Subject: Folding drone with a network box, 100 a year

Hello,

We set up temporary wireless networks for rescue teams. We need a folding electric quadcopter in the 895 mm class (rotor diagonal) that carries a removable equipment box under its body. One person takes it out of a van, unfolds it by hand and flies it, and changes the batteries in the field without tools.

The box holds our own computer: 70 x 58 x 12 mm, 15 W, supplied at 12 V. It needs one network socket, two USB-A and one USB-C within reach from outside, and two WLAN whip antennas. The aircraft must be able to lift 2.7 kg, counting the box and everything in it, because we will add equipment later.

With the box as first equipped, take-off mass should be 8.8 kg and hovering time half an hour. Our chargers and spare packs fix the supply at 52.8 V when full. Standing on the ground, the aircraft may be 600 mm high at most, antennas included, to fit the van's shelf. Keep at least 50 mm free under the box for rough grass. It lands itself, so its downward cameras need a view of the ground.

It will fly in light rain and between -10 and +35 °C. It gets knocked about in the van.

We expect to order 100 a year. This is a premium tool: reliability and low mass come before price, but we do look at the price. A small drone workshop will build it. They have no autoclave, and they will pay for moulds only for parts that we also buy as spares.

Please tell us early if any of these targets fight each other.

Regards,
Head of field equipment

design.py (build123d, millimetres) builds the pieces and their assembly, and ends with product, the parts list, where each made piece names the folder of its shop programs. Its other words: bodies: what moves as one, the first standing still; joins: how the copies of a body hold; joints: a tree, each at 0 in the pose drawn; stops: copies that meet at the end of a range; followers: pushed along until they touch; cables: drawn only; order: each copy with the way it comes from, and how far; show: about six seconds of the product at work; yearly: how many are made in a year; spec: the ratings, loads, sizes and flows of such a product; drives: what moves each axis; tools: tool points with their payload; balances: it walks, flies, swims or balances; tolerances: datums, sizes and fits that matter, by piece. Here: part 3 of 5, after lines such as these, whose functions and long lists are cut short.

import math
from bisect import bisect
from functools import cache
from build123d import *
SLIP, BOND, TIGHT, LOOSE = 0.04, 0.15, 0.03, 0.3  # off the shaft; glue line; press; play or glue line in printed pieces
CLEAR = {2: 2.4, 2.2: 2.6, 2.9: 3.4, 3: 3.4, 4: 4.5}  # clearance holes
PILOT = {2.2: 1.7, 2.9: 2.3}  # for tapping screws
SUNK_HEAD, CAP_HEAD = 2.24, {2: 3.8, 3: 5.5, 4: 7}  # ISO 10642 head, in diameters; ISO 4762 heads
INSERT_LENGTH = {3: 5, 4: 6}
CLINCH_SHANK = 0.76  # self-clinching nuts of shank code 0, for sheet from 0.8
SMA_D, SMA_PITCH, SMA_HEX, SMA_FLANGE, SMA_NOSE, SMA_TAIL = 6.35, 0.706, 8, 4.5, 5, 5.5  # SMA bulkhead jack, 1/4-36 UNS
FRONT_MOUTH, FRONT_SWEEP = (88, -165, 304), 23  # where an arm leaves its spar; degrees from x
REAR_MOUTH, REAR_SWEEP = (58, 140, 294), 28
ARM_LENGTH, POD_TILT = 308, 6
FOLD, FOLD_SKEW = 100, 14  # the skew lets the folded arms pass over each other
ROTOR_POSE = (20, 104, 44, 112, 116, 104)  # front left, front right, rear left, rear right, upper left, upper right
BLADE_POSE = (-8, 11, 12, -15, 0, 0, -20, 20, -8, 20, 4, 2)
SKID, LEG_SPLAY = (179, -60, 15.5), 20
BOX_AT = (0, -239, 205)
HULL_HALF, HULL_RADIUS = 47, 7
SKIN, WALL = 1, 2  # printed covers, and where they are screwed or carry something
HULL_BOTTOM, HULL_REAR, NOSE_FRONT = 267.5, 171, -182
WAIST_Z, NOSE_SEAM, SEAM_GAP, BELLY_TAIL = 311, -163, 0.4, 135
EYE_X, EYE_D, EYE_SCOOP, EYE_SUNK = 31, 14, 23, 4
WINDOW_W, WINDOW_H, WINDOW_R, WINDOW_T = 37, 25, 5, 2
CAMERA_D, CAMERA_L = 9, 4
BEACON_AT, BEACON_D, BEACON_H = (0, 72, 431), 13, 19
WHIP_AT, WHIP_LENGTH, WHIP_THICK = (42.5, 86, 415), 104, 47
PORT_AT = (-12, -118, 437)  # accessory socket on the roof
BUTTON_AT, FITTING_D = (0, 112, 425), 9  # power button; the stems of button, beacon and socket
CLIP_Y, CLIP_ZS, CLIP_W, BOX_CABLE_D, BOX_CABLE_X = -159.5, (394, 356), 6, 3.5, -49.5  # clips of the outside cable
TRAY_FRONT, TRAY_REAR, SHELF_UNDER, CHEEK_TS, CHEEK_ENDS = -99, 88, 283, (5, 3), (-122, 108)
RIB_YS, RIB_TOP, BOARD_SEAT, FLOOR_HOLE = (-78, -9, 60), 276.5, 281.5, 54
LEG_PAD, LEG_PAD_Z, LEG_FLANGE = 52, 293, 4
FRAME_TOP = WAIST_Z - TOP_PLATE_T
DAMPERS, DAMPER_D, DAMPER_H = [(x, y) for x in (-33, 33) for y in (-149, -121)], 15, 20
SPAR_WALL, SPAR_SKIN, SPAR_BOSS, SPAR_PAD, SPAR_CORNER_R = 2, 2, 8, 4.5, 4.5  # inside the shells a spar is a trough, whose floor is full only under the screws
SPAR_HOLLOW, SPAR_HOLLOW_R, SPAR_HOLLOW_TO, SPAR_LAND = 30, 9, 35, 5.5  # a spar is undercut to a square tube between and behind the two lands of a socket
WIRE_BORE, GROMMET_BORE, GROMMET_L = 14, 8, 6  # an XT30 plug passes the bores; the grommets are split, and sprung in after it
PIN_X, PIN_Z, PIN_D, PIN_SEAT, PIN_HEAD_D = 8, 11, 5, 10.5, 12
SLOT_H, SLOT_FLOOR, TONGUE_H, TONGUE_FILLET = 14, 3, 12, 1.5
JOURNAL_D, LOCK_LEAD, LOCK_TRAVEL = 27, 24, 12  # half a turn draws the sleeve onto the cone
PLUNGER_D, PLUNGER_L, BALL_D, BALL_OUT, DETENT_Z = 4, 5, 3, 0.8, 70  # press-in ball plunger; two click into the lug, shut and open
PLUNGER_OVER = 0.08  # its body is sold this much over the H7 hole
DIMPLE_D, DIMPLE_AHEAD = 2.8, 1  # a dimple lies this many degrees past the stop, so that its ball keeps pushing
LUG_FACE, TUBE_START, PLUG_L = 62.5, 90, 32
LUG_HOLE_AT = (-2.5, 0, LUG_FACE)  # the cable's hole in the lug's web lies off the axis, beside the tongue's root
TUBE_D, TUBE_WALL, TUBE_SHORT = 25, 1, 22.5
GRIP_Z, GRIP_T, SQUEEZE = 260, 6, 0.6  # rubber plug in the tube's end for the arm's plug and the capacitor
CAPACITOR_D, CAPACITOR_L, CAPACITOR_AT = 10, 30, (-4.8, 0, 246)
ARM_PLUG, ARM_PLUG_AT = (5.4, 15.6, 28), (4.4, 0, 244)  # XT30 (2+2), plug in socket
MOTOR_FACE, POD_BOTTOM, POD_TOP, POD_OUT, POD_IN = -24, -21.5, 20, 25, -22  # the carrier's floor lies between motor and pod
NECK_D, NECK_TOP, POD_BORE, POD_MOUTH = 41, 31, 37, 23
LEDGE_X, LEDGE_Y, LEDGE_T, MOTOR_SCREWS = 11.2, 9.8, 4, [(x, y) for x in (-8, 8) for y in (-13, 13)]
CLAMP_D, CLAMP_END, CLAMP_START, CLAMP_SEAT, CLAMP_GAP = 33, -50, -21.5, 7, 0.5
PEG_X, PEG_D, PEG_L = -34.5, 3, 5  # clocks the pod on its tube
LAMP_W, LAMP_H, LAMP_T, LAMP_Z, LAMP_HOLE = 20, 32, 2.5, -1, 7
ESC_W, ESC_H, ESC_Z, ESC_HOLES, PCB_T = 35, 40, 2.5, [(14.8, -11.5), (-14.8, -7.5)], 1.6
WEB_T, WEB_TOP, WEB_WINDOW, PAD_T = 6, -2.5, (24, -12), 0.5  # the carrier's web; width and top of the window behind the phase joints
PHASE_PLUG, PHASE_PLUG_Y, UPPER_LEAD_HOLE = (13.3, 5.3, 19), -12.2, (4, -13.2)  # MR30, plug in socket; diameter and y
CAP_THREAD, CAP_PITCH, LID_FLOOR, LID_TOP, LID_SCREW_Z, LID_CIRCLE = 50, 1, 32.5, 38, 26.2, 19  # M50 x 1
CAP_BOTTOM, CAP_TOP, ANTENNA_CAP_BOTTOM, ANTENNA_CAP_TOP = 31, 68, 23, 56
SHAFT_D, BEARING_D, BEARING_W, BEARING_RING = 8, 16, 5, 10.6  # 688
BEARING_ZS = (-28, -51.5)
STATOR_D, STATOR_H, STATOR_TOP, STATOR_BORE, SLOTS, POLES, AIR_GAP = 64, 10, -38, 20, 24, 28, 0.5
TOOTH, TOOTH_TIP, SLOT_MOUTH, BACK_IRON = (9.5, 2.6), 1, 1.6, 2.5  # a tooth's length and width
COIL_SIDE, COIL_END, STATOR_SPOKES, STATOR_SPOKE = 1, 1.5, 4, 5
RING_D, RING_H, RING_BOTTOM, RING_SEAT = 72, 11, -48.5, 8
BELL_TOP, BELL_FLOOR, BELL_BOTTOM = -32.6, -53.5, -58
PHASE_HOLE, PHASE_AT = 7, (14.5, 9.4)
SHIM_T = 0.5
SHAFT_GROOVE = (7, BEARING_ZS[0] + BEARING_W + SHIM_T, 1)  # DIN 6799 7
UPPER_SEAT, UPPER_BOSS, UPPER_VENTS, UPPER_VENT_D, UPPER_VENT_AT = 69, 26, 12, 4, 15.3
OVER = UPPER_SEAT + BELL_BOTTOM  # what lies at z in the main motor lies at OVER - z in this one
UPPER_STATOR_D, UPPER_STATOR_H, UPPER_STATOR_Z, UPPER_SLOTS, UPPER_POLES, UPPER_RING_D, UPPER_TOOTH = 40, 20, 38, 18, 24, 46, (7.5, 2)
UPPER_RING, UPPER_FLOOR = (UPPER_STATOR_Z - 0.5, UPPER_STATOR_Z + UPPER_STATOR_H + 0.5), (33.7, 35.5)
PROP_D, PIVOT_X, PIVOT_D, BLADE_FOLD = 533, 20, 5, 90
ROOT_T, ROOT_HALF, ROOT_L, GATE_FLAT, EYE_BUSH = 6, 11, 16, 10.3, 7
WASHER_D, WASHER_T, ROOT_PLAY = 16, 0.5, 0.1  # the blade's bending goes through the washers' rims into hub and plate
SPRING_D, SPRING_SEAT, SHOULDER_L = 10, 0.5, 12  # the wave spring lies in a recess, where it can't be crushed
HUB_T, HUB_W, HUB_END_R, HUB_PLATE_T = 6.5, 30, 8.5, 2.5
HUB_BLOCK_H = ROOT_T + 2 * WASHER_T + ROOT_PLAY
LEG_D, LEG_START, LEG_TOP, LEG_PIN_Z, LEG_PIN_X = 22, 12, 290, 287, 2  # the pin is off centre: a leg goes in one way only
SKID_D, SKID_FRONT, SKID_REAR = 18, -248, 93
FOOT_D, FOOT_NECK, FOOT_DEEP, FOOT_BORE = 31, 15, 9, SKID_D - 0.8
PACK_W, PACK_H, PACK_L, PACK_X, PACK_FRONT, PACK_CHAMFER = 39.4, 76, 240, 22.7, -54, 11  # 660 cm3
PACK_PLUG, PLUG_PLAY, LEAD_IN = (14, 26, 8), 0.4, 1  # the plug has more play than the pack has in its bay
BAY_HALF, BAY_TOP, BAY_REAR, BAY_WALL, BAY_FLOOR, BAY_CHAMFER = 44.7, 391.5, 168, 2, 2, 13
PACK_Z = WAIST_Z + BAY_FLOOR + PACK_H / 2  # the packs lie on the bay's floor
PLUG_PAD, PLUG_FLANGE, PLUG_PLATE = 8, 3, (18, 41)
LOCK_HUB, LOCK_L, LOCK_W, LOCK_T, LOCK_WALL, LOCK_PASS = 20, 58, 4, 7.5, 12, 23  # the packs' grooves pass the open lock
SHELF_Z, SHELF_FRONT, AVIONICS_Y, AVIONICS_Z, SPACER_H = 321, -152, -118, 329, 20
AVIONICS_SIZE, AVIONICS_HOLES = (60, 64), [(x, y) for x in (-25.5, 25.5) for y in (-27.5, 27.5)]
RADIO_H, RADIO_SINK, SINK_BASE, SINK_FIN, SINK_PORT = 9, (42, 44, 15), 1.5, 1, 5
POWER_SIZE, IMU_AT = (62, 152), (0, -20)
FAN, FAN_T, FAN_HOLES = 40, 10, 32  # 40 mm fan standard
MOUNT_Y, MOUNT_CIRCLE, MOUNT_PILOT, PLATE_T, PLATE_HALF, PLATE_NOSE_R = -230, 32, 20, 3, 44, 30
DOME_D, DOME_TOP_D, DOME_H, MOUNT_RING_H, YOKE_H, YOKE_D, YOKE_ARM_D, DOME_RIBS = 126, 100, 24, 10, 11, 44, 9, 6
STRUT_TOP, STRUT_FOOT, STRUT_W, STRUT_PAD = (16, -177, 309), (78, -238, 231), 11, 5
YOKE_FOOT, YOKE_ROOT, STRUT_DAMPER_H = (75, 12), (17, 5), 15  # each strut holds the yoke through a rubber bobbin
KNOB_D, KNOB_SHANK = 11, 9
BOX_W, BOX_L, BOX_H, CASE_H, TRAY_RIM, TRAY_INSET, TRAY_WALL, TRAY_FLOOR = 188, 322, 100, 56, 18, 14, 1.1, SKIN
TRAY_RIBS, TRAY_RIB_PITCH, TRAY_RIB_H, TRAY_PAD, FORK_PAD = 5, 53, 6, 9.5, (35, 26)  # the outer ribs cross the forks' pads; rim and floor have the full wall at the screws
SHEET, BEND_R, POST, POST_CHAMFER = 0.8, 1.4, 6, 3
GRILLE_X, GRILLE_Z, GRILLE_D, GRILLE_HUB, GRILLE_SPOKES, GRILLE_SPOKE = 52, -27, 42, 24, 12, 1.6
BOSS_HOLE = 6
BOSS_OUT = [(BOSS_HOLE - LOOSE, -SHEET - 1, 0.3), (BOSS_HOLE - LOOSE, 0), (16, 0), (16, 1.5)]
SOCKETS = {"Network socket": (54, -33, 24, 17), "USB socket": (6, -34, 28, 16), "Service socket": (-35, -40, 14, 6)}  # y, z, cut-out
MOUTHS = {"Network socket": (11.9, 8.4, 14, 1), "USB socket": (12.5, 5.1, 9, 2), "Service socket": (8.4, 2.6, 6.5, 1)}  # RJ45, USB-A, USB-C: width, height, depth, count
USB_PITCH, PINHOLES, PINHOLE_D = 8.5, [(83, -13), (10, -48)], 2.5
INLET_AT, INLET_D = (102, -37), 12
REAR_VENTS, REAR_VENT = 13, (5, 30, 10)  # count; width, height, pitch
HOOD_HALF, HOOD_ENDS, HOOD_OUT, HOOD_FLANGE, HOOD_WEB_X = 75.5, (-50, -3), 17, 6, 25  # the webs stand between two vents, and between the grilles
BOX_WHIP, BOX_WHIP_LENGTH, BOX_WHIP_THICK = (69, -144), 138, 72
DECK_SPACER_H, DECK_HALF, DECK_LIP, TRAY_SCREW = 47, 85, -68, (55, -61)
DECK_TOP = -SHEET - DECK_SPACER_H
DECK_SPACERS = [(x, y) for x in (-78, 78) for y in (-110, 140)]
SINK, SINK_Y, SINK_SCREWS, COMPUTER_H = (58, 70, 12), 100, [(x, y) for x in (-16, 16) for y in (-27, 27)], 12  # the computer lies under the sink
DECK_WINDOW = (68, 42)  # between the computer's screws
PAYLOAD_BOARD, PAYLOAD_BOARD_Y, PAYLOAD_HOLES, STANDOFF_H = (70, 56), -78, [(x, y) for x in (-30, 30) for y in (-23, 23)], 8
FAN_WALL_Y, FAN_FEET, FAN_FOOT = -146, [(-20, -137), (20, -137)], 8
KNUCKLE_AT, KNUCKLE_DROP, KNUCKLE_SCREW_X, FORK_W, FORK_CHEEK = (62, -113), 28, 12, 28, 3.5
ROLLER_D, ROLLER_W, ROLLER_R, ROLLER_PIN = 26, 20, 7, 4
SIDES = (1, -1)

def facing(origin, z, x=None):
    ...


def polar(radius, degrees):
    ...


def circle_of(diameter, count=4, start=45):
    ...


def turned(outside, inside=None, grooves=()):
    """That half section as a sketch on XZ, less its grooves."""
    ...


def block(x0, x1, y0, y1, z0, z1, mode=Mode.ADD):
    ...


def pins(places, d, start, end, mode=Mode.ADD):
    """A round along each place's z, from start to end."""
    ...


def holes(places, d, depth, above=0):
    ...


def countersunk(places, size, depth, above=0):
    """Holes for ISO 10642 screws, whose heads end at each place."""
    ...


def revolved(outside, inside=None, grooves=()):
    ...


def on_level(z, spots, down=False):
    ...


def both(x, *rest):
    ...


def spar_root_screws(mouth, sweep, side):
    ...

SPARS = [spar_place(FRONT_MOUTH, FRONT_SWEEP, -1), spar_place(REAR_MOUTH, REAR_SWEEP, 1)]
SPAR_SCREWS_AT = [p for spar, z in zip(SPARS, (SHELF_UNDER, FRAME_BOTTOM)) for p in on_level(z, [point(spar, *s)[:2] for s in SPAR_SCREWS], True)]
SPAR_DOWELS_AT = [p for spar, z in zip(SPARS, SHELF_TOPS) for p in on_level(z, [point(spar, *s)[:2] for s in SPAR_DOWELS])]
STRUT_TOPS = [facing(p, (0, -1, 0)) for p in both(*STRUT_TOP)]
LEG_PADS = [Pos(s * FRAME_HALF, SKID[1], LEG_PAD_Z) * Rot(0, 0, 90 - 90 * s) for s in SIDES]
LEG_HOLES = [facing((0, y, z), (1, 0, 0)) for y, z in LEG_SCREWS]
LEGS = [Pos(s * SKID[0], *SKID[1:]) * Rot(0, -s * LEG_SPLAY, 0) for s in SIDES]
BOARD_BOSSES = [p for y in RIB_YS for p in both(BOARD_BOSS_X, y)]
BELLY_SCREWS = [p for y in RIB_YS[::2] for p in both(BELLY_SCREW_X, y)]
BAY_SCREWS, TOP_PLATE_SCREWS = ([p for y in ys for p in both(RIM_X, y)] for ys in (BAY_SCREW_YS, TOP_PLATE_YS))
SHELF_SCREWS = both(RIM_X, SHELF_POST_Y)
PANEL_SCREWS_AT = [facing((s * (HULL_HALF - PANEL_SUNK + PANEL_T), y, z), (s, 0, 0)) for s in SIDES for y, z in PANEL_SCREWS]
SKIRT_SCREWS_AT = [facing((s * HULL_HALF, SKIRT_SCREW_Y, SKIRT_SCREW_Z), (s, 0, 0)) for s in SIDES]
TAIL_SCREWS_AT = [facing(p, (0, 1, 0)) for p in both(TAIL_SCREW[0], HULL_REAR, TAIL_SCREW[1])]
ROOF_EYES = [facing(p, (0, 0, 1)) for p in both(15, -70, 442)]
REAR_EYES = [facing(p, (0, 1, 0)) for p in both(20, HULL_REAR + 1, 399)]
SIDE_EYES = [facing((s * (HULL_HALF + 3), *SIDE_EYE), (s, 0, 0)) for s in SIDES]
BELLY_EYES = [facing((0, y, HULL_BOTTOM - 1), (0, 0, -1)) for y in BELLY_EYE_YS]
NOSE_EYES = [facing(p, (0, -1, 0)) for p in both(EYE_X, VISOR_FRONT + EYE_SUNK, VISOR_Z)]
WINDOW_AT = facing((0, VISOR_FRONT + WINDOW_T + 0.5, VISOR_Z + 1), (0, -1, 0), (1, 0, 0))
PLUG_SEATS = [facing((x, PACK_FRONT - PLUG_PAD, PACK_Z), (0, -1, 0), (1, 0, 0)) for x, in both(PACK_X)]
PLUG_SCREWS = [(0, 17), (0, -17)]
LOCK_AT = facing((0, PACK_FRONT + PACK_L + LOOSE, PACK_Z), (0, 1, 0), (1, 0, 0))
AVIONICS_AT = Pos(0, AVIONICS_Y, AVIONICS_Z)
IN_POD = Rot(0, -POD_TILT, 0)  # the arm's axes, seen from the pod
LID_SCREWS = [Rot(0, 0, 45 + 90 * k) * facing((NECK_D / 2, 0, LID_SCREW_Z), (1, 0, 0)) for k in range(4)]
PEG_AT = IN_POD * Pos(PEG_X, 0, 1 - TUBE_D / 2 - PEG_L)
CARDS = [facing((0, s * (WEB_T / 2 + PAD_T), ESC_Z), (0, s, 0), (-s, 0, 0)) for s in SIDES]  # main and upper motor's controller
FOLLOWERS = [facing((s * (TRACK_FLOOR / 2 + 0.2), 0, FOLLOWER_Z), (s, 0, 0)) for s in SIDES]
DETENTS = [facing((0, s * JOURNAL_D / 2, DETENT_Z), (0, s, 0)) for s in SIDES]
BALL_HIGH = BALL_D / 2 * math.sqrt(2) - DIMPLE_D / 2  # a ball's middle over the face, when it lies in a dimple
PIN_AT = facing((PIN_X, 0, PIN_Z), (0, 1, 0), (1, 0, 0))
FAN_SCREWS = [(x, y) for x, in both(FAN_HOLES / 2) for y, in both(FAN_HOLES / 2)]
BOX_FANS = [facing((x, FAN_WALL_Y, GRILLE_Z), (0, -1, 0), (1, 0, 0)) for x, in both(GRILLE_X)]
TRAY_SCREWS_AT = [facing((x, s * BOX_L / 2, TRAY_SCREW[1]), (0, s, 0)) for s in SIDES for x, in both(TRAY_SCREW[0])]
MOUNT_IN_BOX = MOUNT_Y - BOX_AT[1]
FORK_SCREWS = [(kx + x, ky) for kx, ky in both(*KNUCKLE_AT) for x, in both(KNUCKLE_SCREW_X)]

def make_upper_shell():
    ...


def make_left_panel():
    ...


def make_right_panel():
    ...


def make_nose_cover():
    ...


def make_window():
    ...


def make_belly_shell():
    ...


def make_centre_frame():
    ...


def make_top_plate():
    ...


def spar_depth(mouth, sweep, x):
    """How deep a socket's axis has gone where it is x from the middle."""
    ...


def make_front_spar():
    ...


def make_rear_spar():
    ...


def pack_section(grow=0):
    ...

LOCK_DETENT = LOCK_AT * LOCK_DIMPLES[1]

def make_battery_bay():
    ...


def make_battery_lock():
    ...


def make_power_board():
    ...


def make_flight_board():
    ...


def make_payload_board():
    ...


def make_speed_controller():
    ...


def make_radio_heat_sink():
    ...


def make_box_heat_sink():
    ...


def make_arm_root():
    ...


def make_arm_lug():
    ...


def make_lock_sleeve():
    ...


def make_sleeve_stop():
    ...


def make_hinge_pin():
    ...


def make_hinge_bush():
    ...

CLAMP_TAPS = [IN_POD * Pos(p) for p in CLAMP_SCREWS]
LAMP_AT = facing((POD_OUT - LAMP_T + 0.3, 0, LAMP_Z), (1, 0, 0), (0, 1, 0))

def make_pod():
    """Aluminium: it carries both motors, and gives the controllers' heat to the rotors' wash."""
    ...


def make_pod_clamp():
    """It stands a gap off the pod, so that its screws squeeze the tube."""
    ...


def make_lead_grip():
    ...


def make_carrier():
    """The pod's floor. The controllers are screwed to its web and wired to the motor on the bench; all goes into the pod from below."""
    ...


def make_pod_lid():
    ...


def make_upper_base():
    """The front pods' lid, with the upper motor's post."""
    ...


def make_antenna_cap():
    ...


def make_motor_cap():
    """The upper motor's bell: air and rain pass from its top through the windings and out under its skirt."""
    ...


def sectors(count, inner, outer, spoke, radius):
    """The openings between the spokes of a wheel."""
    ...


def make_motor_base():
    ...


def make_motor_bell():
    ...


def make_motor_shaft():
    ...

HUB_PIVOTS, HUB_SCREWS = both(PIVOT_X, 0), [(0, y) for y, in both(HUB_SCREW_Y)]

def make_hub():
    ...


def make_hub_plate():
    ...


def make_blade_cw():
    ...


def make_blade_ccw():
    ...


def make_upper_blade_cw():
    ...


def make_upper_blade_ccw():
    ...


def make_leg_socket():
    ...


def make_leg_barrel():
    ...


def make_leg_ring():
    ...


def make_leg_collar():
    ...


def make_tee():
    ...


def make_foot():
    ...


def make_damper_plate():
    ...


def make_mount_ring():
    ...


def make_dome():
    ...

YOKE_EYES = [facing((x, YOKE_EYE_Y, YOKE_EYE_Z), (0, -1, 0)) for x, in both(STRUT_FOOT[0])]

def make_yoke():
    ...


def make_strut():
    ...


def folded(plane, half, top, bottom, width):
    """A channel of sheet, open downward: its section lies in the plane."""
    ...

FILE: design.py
def case_cutouts():
    """The openings of top, front, rear and socket side: the first in x and y, the next two in x and z, the last in y and z."""
    with BuildSketch() as top:
        with Locations(*DECK_SPACERS, *both(YOKE_FOOT[0], MOUNT_IN_BOX + YOKE_FOOT[1])):
            Circle(CLEAR[3] / 2)
        with Locations(*both(*BOX_WHIP)):
            Circle(SMA_D / 2 + 0.1)
        with Locations(*[(x, MOUNT_IN_BOX + y) for x, y in circle_of(MOUNT_CIRCLE)]):
            Circle(5.4 / 2)  # self-clinching nut M4
    grille = sectors(GRILLE_SPOKES, GRILLE_HUB / 2, GRILLE_D / 2, GRILLE_SPOKE, 0.5)
    with BuildSketch() as front:
        with Locations(*both(GRILLE_X, GRILLE_Z)):
            add(grille)
            Circle(BOSS_HOLE / 2)
    with BuildSketch() as rear:
        with Locations((0, GRILLE_Z)), GridLocations(REAR_VENT[2], 0, REAR_VENTS, 1):
            SlotOverall(REAR_VENT[1], REAR_VENT[0], rotation=90)
    with BuildSketch() as side:
        for y, z, w, h in SOCKETS.values():
            with Locations((y, z)):
                RectangleRounded(w, h, 0.8)
        with Locations(INLET_AT):
            Circle(INLET_D / 2 + 0.1)
        with Locations(*PINHOLES):
            Circle(PINHOLE_D / 2)
    return top.sketch, front.sketch, rear.sketch, side.sketch


def make_case():
    top, front, rear, side = case_cutouts()
    with BuildPart() as case:
        add(folded(Plane.XZ, BOX_W / 2, 0, -CASE_H, BOX_L - 2 * POST))
        add(folded(Plane.YZ, BOX_L / 2, 0, -CASE_H, BOX_W - 2 * POST))
        for face in (top, Plane.XZ.offset(BOX_L / 2) * front, Plane.XZ.offset(-BOX_L / 2) * rear, Plane.YZ.offset(-BOX_W / 2) * side):
            extrude(face, amount=SHEET + 0.5, both=True, mode=Mode.SUBTRACT)
    return case.part


POST_SECTION = [(-POST, -POST), (0, -POST), (0, -POST_CHAMFER), (-POST_CHAMFER, 0), (-POST, 0)]


def make_corner_post():
    with BuildPart() as post:
        with BuildSketch():
            Polygon(*POST_SECTION, align=None)
        extrude(amount=-CASE_H)
    return post.part


def make_grille_boss():
    return revolved(BOSS_OUT)


def make_rain_hood():
    """Open only below, and toward the case. Its z points out of the box, its y up."""
    low, top = HOOD_ENDS
    with BuildPart() as hood:
        block(-HOOD_HALF, HOOD_HALF, low, top, 0, HOOD_OUT)
        block(SKIN - HOOD_HALF, HOOD_HALF - SKIN, low - 1, top - WALL, -1, HOOD_OUT - SKIN, Mode.SUBTRACT)
        for s in SIDES:
            block(s * (HOOD_HALF - SKIN), s * (HOOD_HALF + HOOD_FLANGE), low, top, 0, SKIN)
            block(s * HOOD_WEB_X - SKIN / 2, s * HOOD_WEB_X + SKIN / 2, low, top, 0, HOOD_OUT)
    return hood.part


DECK_END = BOX_L / 2 - WALL - 0.1
SINK_HOLES = [(x, SINK_Y + y) for x, y in SINK_SCREWS]
STANDOFFS = [(x, PAYLOAD_BOARD_Y + y) for x, y in PAYLOAD_HOLES]


def deck_cutouts():
    with BuildSketch() as top:
        with Locations(*DECK_SPACERS, *SINK_HOLES, *FAN_FEET):
            Circle(CLEAR[3] / 2)
        with Locations(*STANDOFFS):
            Circle(4.2 / 2)  # self-clinching standoff M3
        with Locations(*both(58.5, 15)):
            RectangleRounded(35, 234, 10)
        with Locations(*both(GRILLE_X, FAN_FEET[0][1] + 3)):
            RectangleRounded(46, 32, 10)
        with Locations((0, 8)):
            RectangleRounded(72, 100, 10)
        with Locations((0, PAYLOAD_BOARD_Y)):
            RectangleRounded(46, 60, 10)
        with Locations((0, SINK_Y)):
            RectangleRounded(*DECK_WINDOW, 10)
    with BuildSketch() as lip:
        with Locations(*both(*TRAY_SCREW)):
            Circle(4.2 / 2)  # self-clinching nut M3
    return top.sketch, lip.sketch


def make_deck():
    top, lip = deck_cutouts()
    with BuildPart() as deck:
        add(folded(Plane.YZ, DECK_END, DECK_TOP, DECK_LIP, 2 * DECK_HALF))
        extrude(Pos(0, 0, DECK_TOP) * top, amount=SHEET + 0.5, both=True, mode=Mode.SUBTRACT)
        extrude(Plane.XZ * lip, amount=BOX_L, both=True, mode=Mode.SUBTRACT)
    return deck.part


def tray_body(inset, floor):
    levels = [(-CASE_H, 0), (-CASE_H - TRAY_RIM + inset / 4, 0), (-BOX_H + floor, TRAY_INSET - inset / 2)]
    with BuildPart() as body:
        for z, taper in levels:
            with BuildSketch(Plane.XY.offset(z)) as level:
                Rectangle(BOX_W - 2 * (inset + taper), BOX_L - 2 * (inset + taper))
                chamfer(level.vertices(), POST_CHAMFER - inset / 2)
        loft(ruled=True)
    return body.part


def make_tray():
    with BuildPart() as tray:
        add(tray_body(0, 0))
        add(tray_body(TRAY_WALL, TRAY_FLOOR), mode=Mode.SUBTRACT)
        with BuildSketch(Plane.XY.offset(TRAY_FLOOR - BOX_H)):  # ribs
            with GridLocations(0, TRAY_RIB_PITCH, 1, TRAY_RIBS):
                Rectangle(BOX_W - 2 * TRAY_INSET, SKIN)
            Rectangle(SKIN, BOX_L - 2 * TRAY_INSET)
        extrude(amount=TRAY_RIB_H)
        with BuildSketch(Plane.XY.offset(-BOX_H)):
            with Locations(*both(*KNUCKLE_AT)):
                RectangleRounded(*FORK_PAD, 4)
        extrude(amount=WALL)
        pins(TRAY_SCREWS_AT, TRAY_PAD, -WALL, 0)
        countersunk(TRAY_SCREWS_AT, 3, WALL + 0.5)
        holes(on_level(WALL - BOX_H, FORK_SCREWS), CLEAR[2.9], WALL)
    return tray.part


def make_fan_frame():
    with BuildPart() as frame:
        half = GRILLE_X + FAN / 2 + 2
        block(-half, half, FAN_WALL_Y, FAN_WALL_Y + 7, DECK_TOP, GRILLE_Z + FAN / 2)
        block(-28, 28, FAN_WALL_Y + WALL, FAN_WALL_Y + 15, DECK_TOP, 0, Mode.SUBTRACT)
        for x, y in FAN_FEET:
            block(x - FAN_FOOT / 2, x + FAN_FOOT / 2, FAN_WALL_Y, y + FAN_FOOT / 2, DECK_TOP, DECK_TOP + 10)
        holes(BOX_FANS, FAN - 2, 8)
        holes([fan * Pos(p) for fan in BOX_FANS for p in FAN_SCREWS], PILOT[2.9], 8)
        holes(on_level(DECK_TOP, FAN_FEET, True), PILOT[2.9], 10)
    return frame.part


def make_fork():
    with BuildPart() as fork:
        with BuildSketch():
            RectangleRounded(36, 22, 4)
        extrude(amount=-4)
        revolve(turned([(17, -9), (17, -4)], grooves=[(15.6, -6.2, 1)]), Axis.Z)  # the neck is one with plate and cheeks, and doesn't swivel
        with BuildSketch(Plane.YZ):
            with BuildLine():
                Polyline((-6, -KNUCKLE_DROP), (-10, -14), (-10, -8), (10, -8), (10, -14), (6, -KNUCKLE_DROP))
                ThreePointArc((6, -KNUCKLE_DROP), (0, -KNUCKLE_DROP - 6), (-6, -KNUCKLE_DROP))
            make_face()
        extrude(amount=FORK_W / 2, both=True)
        block(FORK_CHEEK - FORK_W / 2, FORK_W / 2 - FORK_CHEEK, -20, 20, -11.5, -50, Mode.SUBTRACT)
        bosses = on_level(0, both(KNUCKLE_SCREW_X, 0))
        pins(bosses, 6.5, -9, 0)
        holes(bosses, PILOT[2.9], 9)
        holes([facing((0, 0, -KNUCKLE_DROP), (1, 0, 0))], ROLLER_PIN + LOOSE, 20, 20)
    return fork.part


def make_roller():
    with BuildPart() as roller:
        Cylinder(ROLLER_D / 2, ROLLER_W)
        fillet(roller.edges().filter_by(GeomType.CIRCLE), ROLLER_R)
        Hole((ROLLER_PIN + 0.1) / 2)
    return roller.part


# ================================================================ bought parts
def hex_socket(across, top, depth):
    with BuildSketch(Plane.XY.offset(top)) as key:
        RegularPolygon(across / 2, 6, major_radius=False)
    extrude(key.sketch, amount=-depth, mode=Mode.SUBTRACT)


@cache
def screw(standard, d, length):
    shank, cap = [(d, -length, 0.12 * d)], CAP_HEAD.get(d)
    head = {
        "ISO4762": [(d, 0), (cap, 0), (cap, d, 0.1 * d)],
        "ISO7380": [(d, 0), (1.9 * d, 0), (1.9 * d, 0.08 * d), (1.5 * d, 0.38 * d), (0.85 * d, 0.55 * d)],
        "ISO10642": [(d, -0.62 * d), (SUNK_HEAD * d, 0)],
        "TAPPING": [(d, 0), (1.9 * d, 0), (1.9 * d, 0.48 * d), (1.25 * d, 0.83 * d)],
    }[standard]
    if standard == "TAPPING":
        shank = [(0.2 * d, -length), (d, 0.8 * d - length)]
    with BuildPart() as part:
        revolve(turned(shank + head), Axis.Z)
        hex_socket(0.65 * d, head[-1][1], 0.4 * d)
    return part.part


def shoulder_screw(length, threaded):
    with BuildPart() as part:
        revolve(turned([(4, -length - threaded, 0.4), (4, -length), (PIVOT_D - TIGHT, -length), (PIVOT_D - TIGHT, 0), (9, 0), (9, 2.5, 0.5)]), Axis.Z)
        hex_socket(2.5, 2.5, 2)
    return part.part


@cache
def ring(bore, outside, z0, z1):
    return revolved([(outside, z0), (outside, z1)], [(bore, z0), (bore, z1)])


def insert(size):
    return ring(size, size + 1, -INSERT_LENGTH[size], 0)


def clinch_nut(size, shank, body, high):
    return revolved([(shank, -CLINCH_SHANK), (shank, 0), (body, 0), (body, high)], [(size, -CLINCH_SHANK), (size, high)])


def dowel(d, length):
    return revolved([(d, 0, 0.1 * d), (d, length, 0.1 * d)])


def e_clip(groove, outside, thick):
    with BuildPart() as clip:
        with BuildSketch():
            Circle(outside / 2)
            Circle(groove / 2, mode=Mode.SUBTRACT)
            Polygon((0, 0.42 * groove), (0, -0.42 * groove), (outside, -0.6 * groove), (outside, 0.6 * groove), align=None, mode=Mode.SUBTRACT)
        extrude(amount=thick)
    return clip.part


def hex_bar(across, length, thread, stud=0):
    """A nut or a spacer, tapped through, or with a stud below."""
    with BuildPart() as bar:
        with BuildSketch():
            RegularPolygon(across / 2, 6, major_radius=False)
        extrude(amount=length)
        holes([Pos(0, 0, length)], thread, length / 2 if stud else length)
        if stud:
            pins([Pos()], thread, -stud, 0)
    return bar.part


def arm_tube():
    with BuildPart() as tube:
        add(ring(TUBE_D - 2 * TUBE_WALL, TUBE_D, TUBE_START, ARM_LENGTH - TUBE_SHORT))
        holes([facing((-TUBE_D / 2, 0, ARM_LENGTH + PEG_X), (-1, 0, 0))], PEG_D + 0.1, 3, 1)
    return tube.part


def leg_tube():
    with BuildPart() as tube:
        add(ring(LEG_D - 2, LEG_D, LEG_START, LEG_TOP))
        block(LEG_PIN_X - 1.55, LEG_PIN_X + 1.55, -20, 20, LEG_PIN_Z - 2, LEG_TOP, Mode.SUBTRACT)
    return tube.part


def stator(outside, z, height, slots, tooth, spokes=0):
    """A stack of laminations with a coil on each tooth. z: its underside. The leads are tied down on one spoke."""
    length, width = tooth
    root = outside / 2 - length
    with BuildPart() as part:
        with BuildSketch(Plane.XY.offset(z)):
            Circle(outside / 2)
            Circle(outside / 2 - TOOTH_TIP, mode=Mode.SUBTRACT)
            with PolarLocations(outside / 2, slots, 180 / slots):
                Rectangle(length, SLOT_MOUTH, mode=Mode.SUBTRACT)
            with PolarLocations(root + (length - TOOTH_TIP) / 2, slots):
                Rectangle(length, width)
            Circle(root)
            Circle(STATOR_BORE / 2, mode=Mode.SUBTRACT)
            if spokes:
                add(sectors(spokes, STATOR_BORE / 2 + BACK_IRON, root - BACK_IRON, STATOR_SPOKE, 1.5), rotation=math.degrees(math.atan2(*PHASE_AT[::-1])), mode=Mode.SUBTRACT)
        extrude(amount=height)
        with Locations((0, 0, z + height / 2)), PolarLocations(root + (length - TOOTH_TIP) / 2, slots):
            Box(length - 2 * TOOTH_TIP, width + 2 * COIL_SIDE, height + 2 * COIL_END)
    return part.part


def magnet_ring(stator_d, outside, z0, z1, poles):
    inner = stator_d / 2 + AIR_GAP
    with BuildPart() as part:
        with BuildSketch(Plane.XY.offset(z0)):
            Circle((outside - SLIP) / 2)
            Circle(inner, mode=Mode.SUBTRACT)
            with PolarLocations(inner, poles):
                Rectangle(0.5 * (outside - stator_d), 1.2, mode=Mode.SUBTRACT)
        extrude(amount=z1 - z0)
    return part.part


def satellite_antenna():
    with BuildPart() as part:
        revolve(turned([(36, LID_FLOOR), (36, LID_FLOOR + 8), (30, LID_FLOOR + 8), (28, ANTENNA_CAP_TOP - 4, 2)]), Axis.Z)
        holes(on_level(LID_FLOOR, circle_of(LID_CIRCLE), True), 3, 7)
    return part.part


def plunger_body():
    """Its nose is at z = 0, its tail above."""
    return revolved([(PLUNGER_D + PLUNGER_OVER, 0, 0.2), (PLUNGER_D + PLUNGER_OVER, PLUNGER_L, 0.3)], [(BALL_D + 0.06, 0), (BALL_D + 0.06, BALL_D + 0.4), (0, BALL_D + 0.4), (0, PLUNGER_L)])


def plunger_ball():
    with BuildPart() as ball:
        Sphere(BALL_D / 2)
    return ball.part


def thermal_pad():
    """In the controller's frame: it covers the web behind all six transistors."""
    with BuildPart() as pad:
        block(-ESC_W / 2, ESC_W / 2, WEB_WINDOW[1] - ESC_Z, WEB_TOP - ESC_Z, -PAD_T, 0)
        holes(on_level(0, ESC_HOLES), CLEAR[2], PAD_T)
    return pad.part


def computer():
    with BuildPart() as part:
        add(slab(*SINK[:2], 3, 0, COMPUTER_H))
        holes(on_level(COMPUTER_H, SINK_SCREWS), CLEAR[3], COMPUTER_H)
    return part.part


def antenna_jack():
    with BuildPart() as jack:
        add(hex_bar(SMA_HEX, SMA_FLANGE, 1))
        revolve(turned([(SMA_D, -SMA_TAIL, 0.4), (SMA_D, SMA_FLANGE + SMA_NOSE, 0.4)]), Axis.Z)
    return jack.part


def slab(w, h, radius, z0, z1):
    with BuildPart() as part:
        with BuildSketch(Plane.XY.offset(z0)):
            RectangleRounded(w, h, radius)
        extrude(amount=z1 - z0)
    return part.part


def battery():
    w, h, deep = PACK_PLUG
    with BuildPart() as pack:
        extrude(Plane.XZ * pack_section(), amount=-PACK_L)
        chamfer(pack.faces().sort_by(Axis.Y)[0].edges(), LEAD_IN)
        holes([facing((-PACK_X, 0, 0), (0, -1, 0))], LOCK_PASS, PACK_L)
        Box(w, 2 * deep, h, mode=Mode.SUBTRACT)
        chamfer(pack.faces().sort_by(Axis.Y)[0].inner_wires()[0].edges(), LEAD_IN)
        with Locations(*[(0, PACK_L, z) for z, in both(22)]):  # finger holds
            Box(20, 8, 10, mode=Mode.SUBTRACT)
    return pack.part


def battery_socket():
    with BuildPart() as part:
        add(slab(PACK_PLUG[0] - 2 * PLUG_PLAY, PACK_PLUG[1] - 2 * PLUG_PLAY, 1.5, 0.5 - PLUG_PAD - PACK_PLUG[2], 12))
        chamfer(part.faces().sort_by(Axis.Z)[0].edges(), LEAD_IN)
        add(slab(*PLUG_PLATE, 2, 0, PLUG_FLANGE))
        holes(on_level(PLUG_FLANGE, PLUG_SCREWS), CLEAR[2.2], PLUG_FLANGE)
    return part.part


def radio_module():
    with BuildPart() as part:
        add(slab(*AVIONICS_SIZE, 3, 0, 2))
        add(slab(44, 46, 2, 2, RADIO_H))
        holes(on_level(2, AVIONICS_HOLES), CLEAR[3], 2)
    return part.part


def fan_case():
    with BuildPart() as part:
        add(slab(FAN, FAN, 3, 0, FAN_T))
        holes([Pos(0, 0, FAN_T)], FAN - 2, FAN_T)
        holes(on_level(FAN_T, FAN_SCREWS), CLEAR[2.9], FAN_T)
        with BuildSketch():
            Circle(9)
            with PolarLocations(0, 2, 0, 180):
                Rectangle(FAN - 1, 2)
        extrude(amount=1.5)
        pins([Pos()], 4, 0, FAN_T - 2)
    return part.part


def fan_wheel():
    with BuildPart() as part:
        pins([Pos()], 19, 2, FAN_T - 0.5)
        pins([Pos()], 4.05, 2, FAN_T - 2, Mode.SUBTRACT)
        with Locations(*[Rot(0, 0, 360 * k / 7) * Pos(13, 0, 5.8) * Rot(40, 0, 0) for k in range(7)]):
            Box(10, 8, 0.8)
    return part.part


def whip(length, thick):
    """Its foot screws onto the jack's nose."""
    foot, nose = SMA_FLANGE, SMA_FLANGE + SMA_NOSE + 0.5
    return revolved([(9, foot, 0.4), (7, thick, 0.8), (3, thick), (2.6, length - 10), (4.6, length - 10, 0.5), (4.6, length, 1)], [(SMA_D, foot), (SMA_D, nose), (0, nose), (0, length)])


def camera(d, length):
    return revolved([(d, -length), (d, 0, 0.4), (0.7 * d, 0), (0.6 * d, -0.8), (0.3 * d, -0.2)])


def cable_clip():
    with BuildPart() as clip:
        with BuildSketch():
            with Locations((-HULL_HALF - BOX_CABLE_X, 0)):
                Rectangle(2, CLIP_W, align=(Align.MAX, Align.CENTER))
            Circle(BOX_CABLE_D / 2 + 0.7)
            Circle(BOX_CABLE_D / 2, mode=Mode.SUBTRACT)
            Rectangle(3, 0.7 * BOX_CABLE_D, align=(Align.MAX, Align.CENTER), mode=Mode.SUBTRACT)
        extrude(amount=CLIP_W / 2, both=True)
    return clip.part


def strut_knob():
    with BuildPart() as knob:
        with Locations((0, 0, KNOB_D / 2 + 0.5)):
            Sphere(KNOB_D / 2)
        revolve(turned([(4, -KNOB_SHANK, 0.4), (4, 0), (8, 0), (8, 3)]), Axis.Z)
    return knob.part


def panel_socket(name):
    """A snap-in socket: bezel outside, body behind the wall, and a catch on each side."""
    (_, _, w, h), (mouth_w, mouth_h, deep, count) = SOCKETS[name], MOUTHS[name]
    with BuildPart() as part:
        add(slab(w + 3, h + 3, 1.5, 0, 1))
        add(slab(w - 0.2, h - 0.2, 0.8, -20, 0))
        with BuildSketch(Plane.XZ):
            Polygon((-w / 2 - 0.4, -SHEET), (-w / 2 + 0.2, -6), (w / 2 - 0.2, -6), (w / 2 + 0.4, -SHEET), align=None)
        extrude(amount=1.5, both=True)
        with Locations((0, 0, 1)), GridLocations(0, USB_PITCH, 1, count):
            Box(w - 3, h / count - 1.6, 1.6, mode=Mode.SUBTRACT)
            Box(mouth_w, mouth_h, 2 * deep, mode=Mode.SUBTRACT)
    return part.part


def damper(height, deep):
    """A bobbin with a stud above and a tapped hole, so deep, below."""
    return revolved([(DAMPER_D, -height), (DAMPER_D, 3 - height), (DAMPER_D - 2, -height / 2), (DAMPER_D, -3), (DAMPER_D, 0), (4, 0), (4, 4.3, 0.3)], [(4, -height), (4, deep - height), (0, deep - height), (0, 4.3)])


# ================================================================ where every copy stands
# A place's z is the way that the copy comes from, unless the order says otherwise.
UP, DOWN = (0, 0, 1), (0, 0, -1)
FLIP = Rot(180, 0, 0)
ROOTS, TUBES, PODS, PINS, HEADINGS, FOLD_SIDES = [], [], [], [], [], []
for mouth, angle, ahead in ((FRONT_MOUTH, FRONT_SWEEP, 1), (REAR_MOUTH, REAR_SWEEP, -1)):
    for s in SIDES:
        (dx, dy), (level, rise) = polar(1, angle), polar(1, ahead * FOLD_SKEW)
        origin, out = (s * mouth[0], *mouth[1:]), (s * dx, -ahead * dy, 0)
        ROOTS.append(facing(origin, out, (s * dy * level, ahead * dx * level, rise)))
        TUBES.append(facing(origin, out, UP))
        PODS.append(facing(origin, UP, out) * Pos(ARM_LENGTH, 0, 0) * Rot(0, POD_TILT, 0))
        PINS.append(ROOTS[-1] * PIN_AT * Rot(90 - 90 * s * ahead, 0, 0))
        HEADINGS.append(math.degrees(math.atan2(out[1], out[0])))
        FOLD_SIDES.append(s * ahead)
SPAR_ENDS = ((FRONT_MOUTH, FRONT_SWEEP), (REAR_MOUTH, REAR_SWEEP))
ARM_NAMES = ["front left", "front right", "rear left", "rear right"]
ROTOR_NAMES = [*ARM_NAMES, "upper left", "upper right"]
ROTOR_HANDS = (-1, 1, 1, -1, 1, -1)  # the pods' tilt adds to the main rotors' yaw torque; each upper rotor turns against the one below it
SPINS = [PODS[r % 4] * Rot(0, 0, ROTOR_POSE[r] - HEADINGS[r % 4]) for r in range(6)]
HUBS = [spin * (Pos(0, 0, BELL_BOTTOM) * FLIP if r < 4 else Pos(0, 0, UPPER_SEAT)) for r, spin in enumerate(SPINS)]
BLADE_Z = HUB_T + ROOT_PLAY + WASHER_T + ROOT_T / 2
BLADES = [SPINS[r] * Rot(0, 0, 180 * j) * Pos(PIVOT_X, 0, BELL_BOTTOM - BLADE_Z if r < 4 else UPPER_SEAT + BLADE_Z) * Rot(0, 0, BLADE_POSE[2 * r + j]) for r in range(6) for j in range(2)]
BLADE_KINDS = {"Blade CW": (0, 3), "Blade CCW": (1, 2), "Upper blade CCW": (4,), "Upper blade CW": (5,)}
HUB_TOP = HUB_T + HUB_BLOCK_H + HUB_PLATE_T
BOX = Pos(BOX_AT)
MOUNT = Pos(0, MOUNT_Y, BOX_AT[2])

PLATE_Z = SHELF_UNDER - DAMPER_H - PLATE_T
RADIO_AT = AVIONICS_AT * Pos(0, 0, PCB_T + SPACER_H)
FANS = [*[BOX * p for p in BOX_FANS], RADIO_AT * Pos(0, 0, RADIO_H + RADIO_SINK[2])]
KNUCKLES = [BOX * Pos(*p, -BOX_H) for p in both(*KNUCKLE_AT)]
ACROSS = facing((0, 0, 0), (1, 0, 0))
POWER_AT = Pos(0, RIB_YS[1], BOARD_SEAT)
PAYLOAD_BOARD_AT = BOX * Pos(0, PAYLOAD_BOARD_Y, DECK_TOP - SHEET + STANDOFF_H)
BOX_SIDE = {name: BOX * facing((-BOX_W / 2, y, z), (-1, 0, 0), (0, 1, 0)) for name, (y, z, *_) in {**SOCKETS, "Power inlet": INLET_AT}.items()}
TURNED_OVER = Pos(0, 0, OVER) * FLIP
MOTORS, SHAFTS = [*PODS, *[pod * TURNED_OVER for pod in PODS[:2]]], [*SPINS[:4], *[spin * TURNED_OVER for spin in SPINS[4:]]]
BALL_RIDE = math.hypot(math.radians(DIMPLE_AHEAD) * (JOURNAL_D + BALL_D) / 2, DIMPLE_AHEAD * LOCK_LEAD / 360)  # up its dimple's flank


def each(frames, places):
    return [frame * place for frame in frames for place in places]


def lifted(z):
    return [Pos(0, 0, z)]


CONTROLLERS = [*each(PODS, CARDS[:1]), *each(PODS[:2], CARDS[1:])]
BALLS = [*each(each(ROOTS, DETENTS), lifted(BALL_HIGH + BALL_RIDE)), LOCK_DETENT * Pos(0, 0, BALL_HIGH)]
JACKS = [*[Pos(p) for p in both(*WHIP_AT)], *each([BOX], on_level(0, both(*BOX_WHIP)))]
AT = {
    "Centre frame": [Pos()], "Front spar": SPARS[:1], "Rear spar": SPARS[1:],
    "Spar dowel": each(SPAR_DOWELS_AT, lifted(-4)), "Spar screw": SPAR_SCREWS_AT,
    "Power board": [POWER_AT], "Power board screw": on_level(BOARD_SEAT + PCB_T, BOARD_BOSSES),
    "Top plate": lifted(FRAME_TOP), "Top plate screw": on_level(WAIST_Z, TOP_PLATE_SCREWS), "Battery bay": [Pos()], "Bay screw": on_level(WAIST_Z + BAY_FLOOR, BAY_SCREWS + SHELF_SCREWS),
    "Battery socket": PLUG_SEATS, "Socket screw": each(PLUG_SEATS, on_level(PLUG_FLANGE, PLUG_SCREWS)),
    "Battery": [Pos(s * PACK_X, PACK_FRONT, PACK_Z) * Rot(0, 90 - 90 * s, 0) for s in SIDES],
    "Lock insert": [LOCK_AT], "Battery lock": [LOCK_AT], "Lock spring": [LOCK_AT * Pos(0, 0, LOCK_T)], "Lock screw": [LOCK_AT * Pos(0, 0, LOCK_T + 0.5)],
    "Shelf insert": each([AVIONICS_AT], on_level(0, AVIONICS_HOLES)), "Flight board": [AVIONICS_AT], "Inertial module": [AVIONICS_AT * Pos(*IMU_AT, PCB_T)],
    "Board spacer": each([AVIONICS_AT], on_level(PCB_T, AVIONICS_HOLES)), "Radio module": [RADIO_AT], "Radio screw": each([RADIO_AT], on_level(2, AVIONICS_HOLES)),
    "Radio heat sink": [RADIO_AT * Pos(0, 0, RADIO_H)], "Fan case": FANS, "Fan wheel": FANS, "Fan screw": each(FANS, on_level(FAN_T, FAN_SCREWS)),
    "Upper shell": [Pos()], "Nose cover": [Pos()], "Belly shell": [Pos()], "Left panel": [Pos()], "Right panel": [Pos()],
    "Panel screw": PANEL_SCREWS_AT + SKIRT_SCREWS_AT, "Belly screw": on_level(HULL_BOTTOM, BELLY_SCREWS, True), "Tail screw": TAIL_SCREWS_AT,
    "Window": [WINDOW_AT], "Pilot camera": [WINDOW_AT], "Stereo camera": NOSE_EYES, "Vision camera": ROOF_EYES + REAR_EYES + SIDE_EYES + BELLY_EYES,
    "Beacon": [Pos(BEACON_AT)], "Accessory port": [Pos(PORT_AT)], "Power button": [Pos(BUTTON_AT)], "Cable clip": [Pos(BOX_CABLE_X, CLIP_Y, z) for z in CLIP_ZS],
    "Link jack": JACKS[:2], "Box jack": JACKS[2:], "Link whip": JACKS[:2], "Box whip": JACKS[2:], "Jack nut": each(JACKS[2:], [Pos(0, 0, -SHEET) * FLIP]),
    "Arm root": ROOTS, "Root screw": [*each(SPARS[:1], spar_root_screws(FRONT_MOUTH, FRONT_SWEEP, 1)), *each(SPARS[1:], spar_root_screws(REAR_MOUTH, REAR_SWEEP, -1)[::-1])],
    "Spar grommet": [TUBES[k] * Pos(0, 0, -spar_depth(*SPAR_ENDS[k // 2], SPAR_HOLLOW_TO) - (SPAR_WALL + GROMMET_L) / 2) for k in range(4)],
    "Lug grommet": each(ROOTS, [Pos(LUG_HOLE_AT)]), "Lead grommet": each(PODS, [Pos(PHASE_AT)]),
    "Arm lug": ROOTS, "Hinge bush": each(PINS, [Pos(0, 0, TONGUE_H / 2), FLIP * Pos(0, 0, TONGUE_H / 2)]), "Hinge pin": PINS,
    "Pin clip": each(PINS, [Pos(0, 0, -PIN_SEAT - 0.75) * Rot(0, 0, 180)]), "Lock sleeve": ROOTS, "Arm tube": TUBES, "Sleeve stop": TUBES,
    "Sleeve pin": each(ROOTS, FOLLOWERS), "Plunger": each(BALLS, lifted(BALL_OUT - BALL_D / 2)), "Plunger ball": BALLS,
    "Pod": PODS, "Pod peg": each(PODS, [PEG_AT]), "Pod clamp": each(PODS, [IN_POD]), "Clamp screw": each(each(PODS, CLAMP_TAPS), lifted(CLAMP_SEAT)), "Arm lamp": each(PODS, [LAMP_AT]),
    "Carrier": PODS, "Speed controller": CONTROLLERS, "Thermal pad": CONTROLLERS, "Controller screw": each(CONTROLLERS, on_level(PCB_T, ESC_HOLES)),
    "Lead grip": each(TUBES, lifted(GRIP_Z)), "Capacitor": each(TUBES, [Pos(CAPACITOR_AT)]), "Arm plug": each(TUBES, [Pos(ARM_PLUG_AT)]),
    "Lid screw": each(PODS, LID_SCREWS), "Pod lid": PODS[2:], "Top screw": each(PODS[2:], on_level(NECK_TOP, circle_of(LID_CIRCLE), True)), "Satellite antenna": PODS[2:], "Antenna cap": PODS[2:],
    "Upper base": PODS[:2], "Upper stator": PODS[:2], "Phase plug": each(PODS[:2], [Pos(0, PHASE_PLUG_Y, UPPER_FLOOR[0]) * FLIP]), "Motor cap": SPINS[4:], "Upper magnet ring": SPINS[4:],
    "Motor base": PODS, "Motor screw": each(PODS, on_level(POD_BOTTOM + LEDGE_T, MOTOR_SCREWS)), "Stator": PODS,
    "Bearing outer ring": each(MOTORS, [Pos(0, 0, z) for z in BEARING_ZS]), "Bearing inner ring": each(MOTORS, [Pos(0, 0, z) for z in BEARING_ZS]),
    "Motor bell": SPINS[:4], "Magnet ring": SPINS[:4], "Motor shaft": SHAFTS,
    "Shaft shim": each(MOTORS, lifted(SHAFT_GROOVE[1] - SHIM_T)), "Shaft clip": each(MOTORS, lifted(SHAFT_GROOVE[1])),
    "Hub": HUBS, "Hub plate": each(HUBS, lifted(HUB_TOP - HUB_PLATE_T)), "Hub screw": each(HUBS, on_level(HUB_TOP, HUB_SCREWS)),
    "Blade spring": each(HUBS, on_level(HUB_T - SPRING_SEAT, HUB_PIVOTS)), "Blade screw": each(HUBS, on_level(HUB_TOP, HUB_PIVOTS)), "Blade bush": BLADES,
    "Blade washer": each(HUBS, on_level(HUB_T + ROOT_PLAY, HUB_PIVOTS) + on_level(BLADE_Z + ROOT_T / 2, HUB_PIVOTS)),
    **{kind: [BLADES[2 * r + j] for r in rotors for j in range(2)] for kind, rotors in BLADE_KINDS.items()},
    "Leg socket": LEG_PADS, "Leg screw": each(each(LEG_PADS, LEG_HOLES), lifted(LEG_FLANGE)), "Leg barrel": LEGS, "Leg pin": each(LEGS, [facing((LEG_PIN_X, -12.5, LEG_PIN_Z), (0, 1, 0))]),
    "Leg tube": LEGS, "Leg ring": LEGS, "Leg collar": LEGS, "Tee": LEGS,
    "Skid tube": [facing((x, SKID_FRONT, SKID[2]), (0, 1, 0)) for x, in both(SKID[0])],
    "Foot": [facing((x, y, SKID[2]), (0, s, 0)) for x, in both(SKID[0]) for y, s in ((SKID_FRONT, -1), (SKID_REAR, 1))],
    "Damper": on_level(SHELF_UNDER, DAMPERS), "Damper plate": lifted(PLATE_Z), "Damper screw": on_level(PLATE_Z, DAMPERS, True),
    "Dome": [MOUNT], "Mount ring": [MOUNT * Pos(0, 0, DOME_H), Pos(0, MOUNT_Y, PLATE_Z) * FLIP], "Yoke": [MOUNT], "Mount sleeve": each([MOUNT], on_level(0, circle_of(MOUNT_CIRCLE))),
    "Mount screw": each([Pos(0, MOUNT_Y, PLATE_Z)], on_level(PLATE_T, circle_of(MOUNT_CIRCLE))), "Mount nut": each([MOUNT], on_level(-SHEET, circle_of(MOUNT_CIRCLE), True)),
    "Eye insert": each([MOUNT], YOKE_EYES), "Yoke insert": each([MOUNT], on_level(0, both(*YOKE_FOOT), True)), "Yoke screw": each([MOUNT], on_level(-SHEET, both(*YOKE_FOOT), True)),
    "Strut": [Pos(s * STRUT_TOP[0], *STRUT_TOP[1:]) * Rot(0, math.degrees(math.atan2(STRUT_TOP[2] - STRUT_FOOT[2], s * (STRUT_FOOT[0] - STRUT_TOP[0]))), 0) for s in SIDES],
    "Strut sleeve": STRUT_TOPS, "Strut screw": each(STRUT_TOPS, lifted(STRUT_PAD)),
    "Strut damper": each(each([MOUNT], YOKE_EYES), [FLIP]), "Strut knob": each(each([MOUNT], YOKE_EYES), lifted(STRUT_DAMPER_H + STRUT_PAD)),
    "Case": [BOX], "Corner post": [BOX * Pos(x * BOX_W / 2, y * BOX_L / 2) * Rot(0, 0, 90 * k) for k, (x, y) in enumerate(((1, 1), (-1, 1), (-1, -1), (1, -1)))],
    "Grille boss": [BOX * facing((x, -BOX_L / 2, GRILLE_Z), (0, -1, 0)) for x, in both(GRILLE_X)],
    "Rain hood": [BOX * facing((0, s * BOX_L / 2, 0), (0, s, 0), (-s, 0, 0)) for s in SIDES],
    **{name: [place] for name, place in BOX_SIDE.items()}, "Inlet nut": [BOX_SIDE["Power inlet"] * Pos(0, 0, -SHEET) * FLIP],
    "Deck": [BOX], "Deck spacer": each([BOX], on_level(DECK_TOP, DECK_SPACERS)),
    "Deck screw": each([BOX], on_level(DECK_TOP - SHEET, DECK_SPACERS, True)), "Case screw": each([BOX], on_level(0, DECK_SPACERS)),
    "Computer": [BOX * Pos(0, SINK_Y, DECK_TOP)], "Box heat sink": [BOX * Pos(0, SINK_Y, DECK_TOP + COMPUTER_H)], "Sink screw": each([BOX], on_level(DECK_TOP - SHEET, SINK_HOLES, True)),
    "Standoff": each([BOX], on_level(DECK_TOP - SHEET, STANDOFFS)), "Payload board": [PAYLOAD_BOARD_AT], "Payload board screw": each([PAYLOAD_BOARD_AT], on_level(PCB_T, PAYLOAD_HOLES)),
    "Fan frame": [BOX], "Fan frame screw": each([BOX], on_level(DECK_TOP - SHEET, FAN_FEET, True)),
    "Tray": [BOX], "Tray screw": each([BOX], TRAY_SCREWS_AT), "Tray nut": each(each([BOX], TRAY_SCREWS_AT), [Pos(0, 0, DECK_END - SHEET - BOX_L / 2) * FLIP]),
    "Fork": KNUCKLES, "Fork screw": each([BOX], on_level(WALL - BOX_H, FORK_SCREWS)),
    "Roller": each(KNUCKLES, [Pos(0, 0, -KNUCKLE_DROP) * ACROSS]), "Roller pin": each(KNUCKLES, [Pos(-FORK_W / 2, 0, -KNUCKLE_DROP) * ACROSS]),
}

SCREWS = {
    "Spar screw": ("ISO10642", 4, 10), "Root screw": ("ISO10642", 4, 8), "Leg screw": ("ISO7380", 4, 10), "Power board screw": ("ISO7380", 3, 6), "Bay screw": ("ISO7380", 3, 10),
    "Socket screw": ("TAPPING", 2.2, 9.5), "Radio screw": ("ISO7380", 3, 8), "Fan screw": ("TAPPING", 2.9, 16), "Panel screw": ("TAPPING", 2.2, 9.5), "Belly screw": ("ISO7380", 3, 10), "Tail screw": ("TAPPING", 2.2, 9.5),
    "Clamp screw": ("ISO4762", 3, 12), "Lid screw": ("ISO10642", 3, 5), "Top screw": ("ISO7380", 3, 8), "Motor screw": ("ISO7380", 3, 12), "Hub screw": ("ISO7380", 3, 20),
    "Damper screw": ("ISO7380", 4, 8), "Mount screw": ("ISO4762", 4, 65), "Yoke screw": ("ISO7380", 3, 6), "Strut screw": ("ISO4762", 4, 30), "Deck screw": ("ISO7380", 3, 8),
    "Case screw": ("ISO7380", 3, 8), "Sink screw": ("ISO7380", 3, 20), "Payload board screw": ("ISO7380", 3, 6), "Fan frame screw": ("TAPPING", 2.9, 9.5), "Tray screw": ("ISO10642", 3, 6),
    "Fork screw": ("TAPPING", 2.9, 9.5), "Top plate screw": ("ISO7380", 3, 6), "Controller screw": ("ISO4762", 2, 6),
}


def copies(name, piece=None):
    piece = piece or screw(*SCREWS[name])
    return [place * piece for place in AT[name]]


if __name__ == "__main__":
    assembly = Compound(children=[
        *copies("Centre frame", make_centre_frame()),  # Centre frame
        *copies("Top plate", make_top_plate()),  # Top plate
        *copies("Front spar", make_front_spar()),  # Front spar
        *copies("Rear spar", make_rear_spar()),  # Rear spar
        *copies("Power board", make_power_board()),  # Power board
        *copies("Battery bay", make_battery_bay()),  # Battery bay
        *copies("Battery lock", make_battery_lock()),  # Battery lock
        *copies("Flight board", make_flight_board()),  # Flight board
        *copies("Radio heat sink", make_radio_heat_sink()),  # Radio heat sink
        *copies("Upper shell", make_upper_shell()),  # Upper shell
        *copies("Nose cover", make_nose_cover()),  # Nose cover
        *copies("Belly shell", make_belly_shell()),  # Belly shell
        *copies("Left panel", make_left_panel()),  # Left panel
        *copies("Right panel", make_right_panel()),  # Right panel
        *copies("Window", make_window()),  # Window
        *copies("Arm root", make_arm_root()),  # Arm root
        *copies("Arm lug", make_arm_lug()),  # Arm lug
        *copies("Hinge bush", make_hinge_bush()),  # Hinge bush
        *copies("Hinge pin", make_hinge_pin()),  # Hinge pin
        *copies("Lock sleeve", make_lock_sleeve()),  # Lock sleeve
        *copies("Sleeve stop", make_sleeve_stop()),  # Sleeve stop
        *copies("Pod", make_pod()),  # Pod
        *copies("Pod clamp", make_pod_clamp()),  # Pod clamp
        *copies("Speed controller", make_speed_controller()),  # Speed controller
        *copies("Carrier", make_carrier()),  # Carrier
        *copies("Lead grip", make_lead_grip()),  # Lead grip
        *copies("Pod lid", make_pod_lid()),  # Pod lid
        *copies("Upper base", make_upper_base()),  # Upper base
        *copies("Motor cap", make_motor_cap()),  # Motor cap
        *copies("Antenna cap", make_antenna_cap()),  # Antenna cap
        *copies("Motor base", make_motor_base()),  # Motor base
        *copies("Motor bell", make_motor_bell()),  # Motor bell
        *copies("Motor shaft", make_motor_shaft()),  # Motor shaft
        *copies("Hub", make_hub()),  # Hub
        *copies("Hub plate", make_hub_plate()),  # Hub plate
        *copies("Blade CW", make_blade_cw()),  # Blade CW
        *copies("Blade CCW", make_blade_ccw()),  # Blade CCW
        *copies("Upper blade CW", make_upper_blade_cw()),  # Upper blade CW
        *copies("Upper blade CCW", make_upper_blade_ccw()),  # Upper blade CCW
        *copies("Leg socket", make_leg_socket()),  # Leg socket
        *copies("Leg barrel", make_leg_barrel()),  # Leg barrel
        *copies("Leg ring", make_leg_ring()),  # Leg ring
        *copies("Leg collar", make_leg_collar()),  # Leg collar
        *copies("Tee", make_tee()),  # Tee
        *copies("Foot", make_foot()),  # Foot
        *copies("Damper plate", make_damper_plate()),  # Damper plate
        *copies("Dome", make_dome()),  # Dome
        *copies("Mount ring", make_mount_ring()),  # Mount ring
        *copies("Yoke", make_yoke()),  # Yoke
        *copies("Strut", make_strut()),  # Strut
        *copies("Case", make_case()),  # Case
        *copies("Corner post", make_corner_post()),  # Corner post
        *copies("Grille boss", make_grille_boss()),  # Grille boss
        *copies("Rain hood", make_rain_hood()),  # Rain hood
        *copies("Deck", make_deck()),  # Deck
        *copies("Box heat sink", make_box_heat_sink()),  # Box heat sink
        *copies("Payload board", make_payload_board()),  # Payload board
        *copies("Fan frame", make_fan_frame()),  # Fan frame
        *copies("Tray", make_tray()),  # Tray
        *copies("Fork", make_fork()),  # Fork
        *copies("Roller", make_roller()),  # Roller
        *copies("Arm tube", arm_tube()),  # Arm tube
        *copies("Leg tube", leg_tube()),  # Leg tube
        *copies("Skid tube", ring(SKID_D - 2, SKID_D, -FOOT_DEEP, SKID_REAR - SKID_FRONT + FOOT_DEEP)),  # Skid tube
        *copies("Stator", stator(STATOR_D, STATOR_TOP - STATOR_H, STATOR_H, SLOTS, TOOTH, STATOR_SPOKES)),  # Stator
        *copies("Magnet ring", magnet_ring(STATOR_D, RING_D, RING_BOTTOM, RING_BOTTOM + RING_H, POLES)),  # Magnet ring
        *copies("Upper stator", stator(UPPER_STATOR_D, UPPER_STATOR_Z, UPPER_STATOR_H, UPPER_SLOTS, UPPER_TOOTH)),  # Upper stator
        *copies("Upper magnet ring", magnet_ring(UPPER_STATOR_D, UPPER_RING_D, *UPPER_RING, UPPER_POLES)),  # Upper magnet ring
        *copies("Bearing outer ring", ring(BEARING_RING + 0.4, BEARING_D, 0, BEARING_W)),  # Bearing outer ring
        *copies("Bearing inner ring", ring(SHAFT_D, BEARING_RING, 0, BEARING_W)),  # Bearing inner ring
        *copies("Shaft shim", ring(SHAFT_D + 0.05, 10.4, 0, SHIM_T)),  # Shaft shim
        *copies("Shaft clip", e_clip(7, 14, 0.9)),  # Shaft clip
        *copies("Pin clip", e_clip(4, 9, 0.7)),  # Pin clip
        *copies("Satellite antenna", satellite_antenna()),  # Satellite antenna
        *copies("Arm lamp", slab(LAMP_W, LAMP_H, 3, 0, LAMP_T)),  # Arm lamp
        *copies("Battery", battery()),  # Battery
        *copies("Battery socket", battery_socket()),  # Battery socket
        *copies("Inertial module", slab(18, 18, 2, 0, 9)),  # Inertial module
        *copies("Radio module", radio_module()),  # Radio module
        *copies("Fan case", fan_case()),  # Fan case
        *copies("Fan wheel", fan_wheel()),  # Fan wheel
        *copies("Pilot camera", slab(WINDOW_W - 5 - LOOSE, WINDOW_H - 5 - LOOSE, WINDOW_R - 2, -13, -0.5)),  # Pilot camera
        *copies("Stereo camera", camera(EYE_D, 12)),  # Stereo camera
        *copies("Vision camera", camera(CAMERA_D, CAMERA_L)),  # Vision camera
        *copies("Beacon", revolved([(FITTING_D, -7), (FITTING_D, 0), (BEACON_D - 2, 0), (BEACON_D - 2, 8), (BEACON_D, 9), (BEACON_D, BEACON_H, 2)])),  # Beacon
        *copies("Accessory port", revolved([(FITTING_D, -7), (FITTING_D, 0), (BEACON_D, 0), (BEACON_D, 4.5, 1)])),  # Accessory port
        *copies("Power button", revolved([(FITTING_D, -12), (FITTING_D, 0), (BEACON_D, 0), (BEACON_D, 2, 0.8)])),  # Power button
        *copies("Cable clip", cable_clip()),  # Cable clip
        *copies("Capacitor", revolved([(CAPACITOR_D, 0, 0.5), (CAPACITOR_D, CAPACITOR_L, 0.5)])),  # Capacitor
        *copies("Thermal pad", thermal_pad()),  # Thermal pad
        *copies("Arm plug", slab(*ARM_PLUG[:2], 1.8, 0, ARM_PLUG[2])),  # Arm plug
        *copies("Phase plug", slab(*PHASE_PLUG[:2], 2.5, 0, PHASE_PLUG[2])),  # Phase plug
        *copies("Computer", computer()),  # Computer
        *copies("Link jack", antenna_jack()),  # Link jack
        *copies("Box jack", antenna_jack()),  # Box jack
        *copies("Link whip", whip(WHIP_LENGTH, WHIP_THICK)),  # Link whip
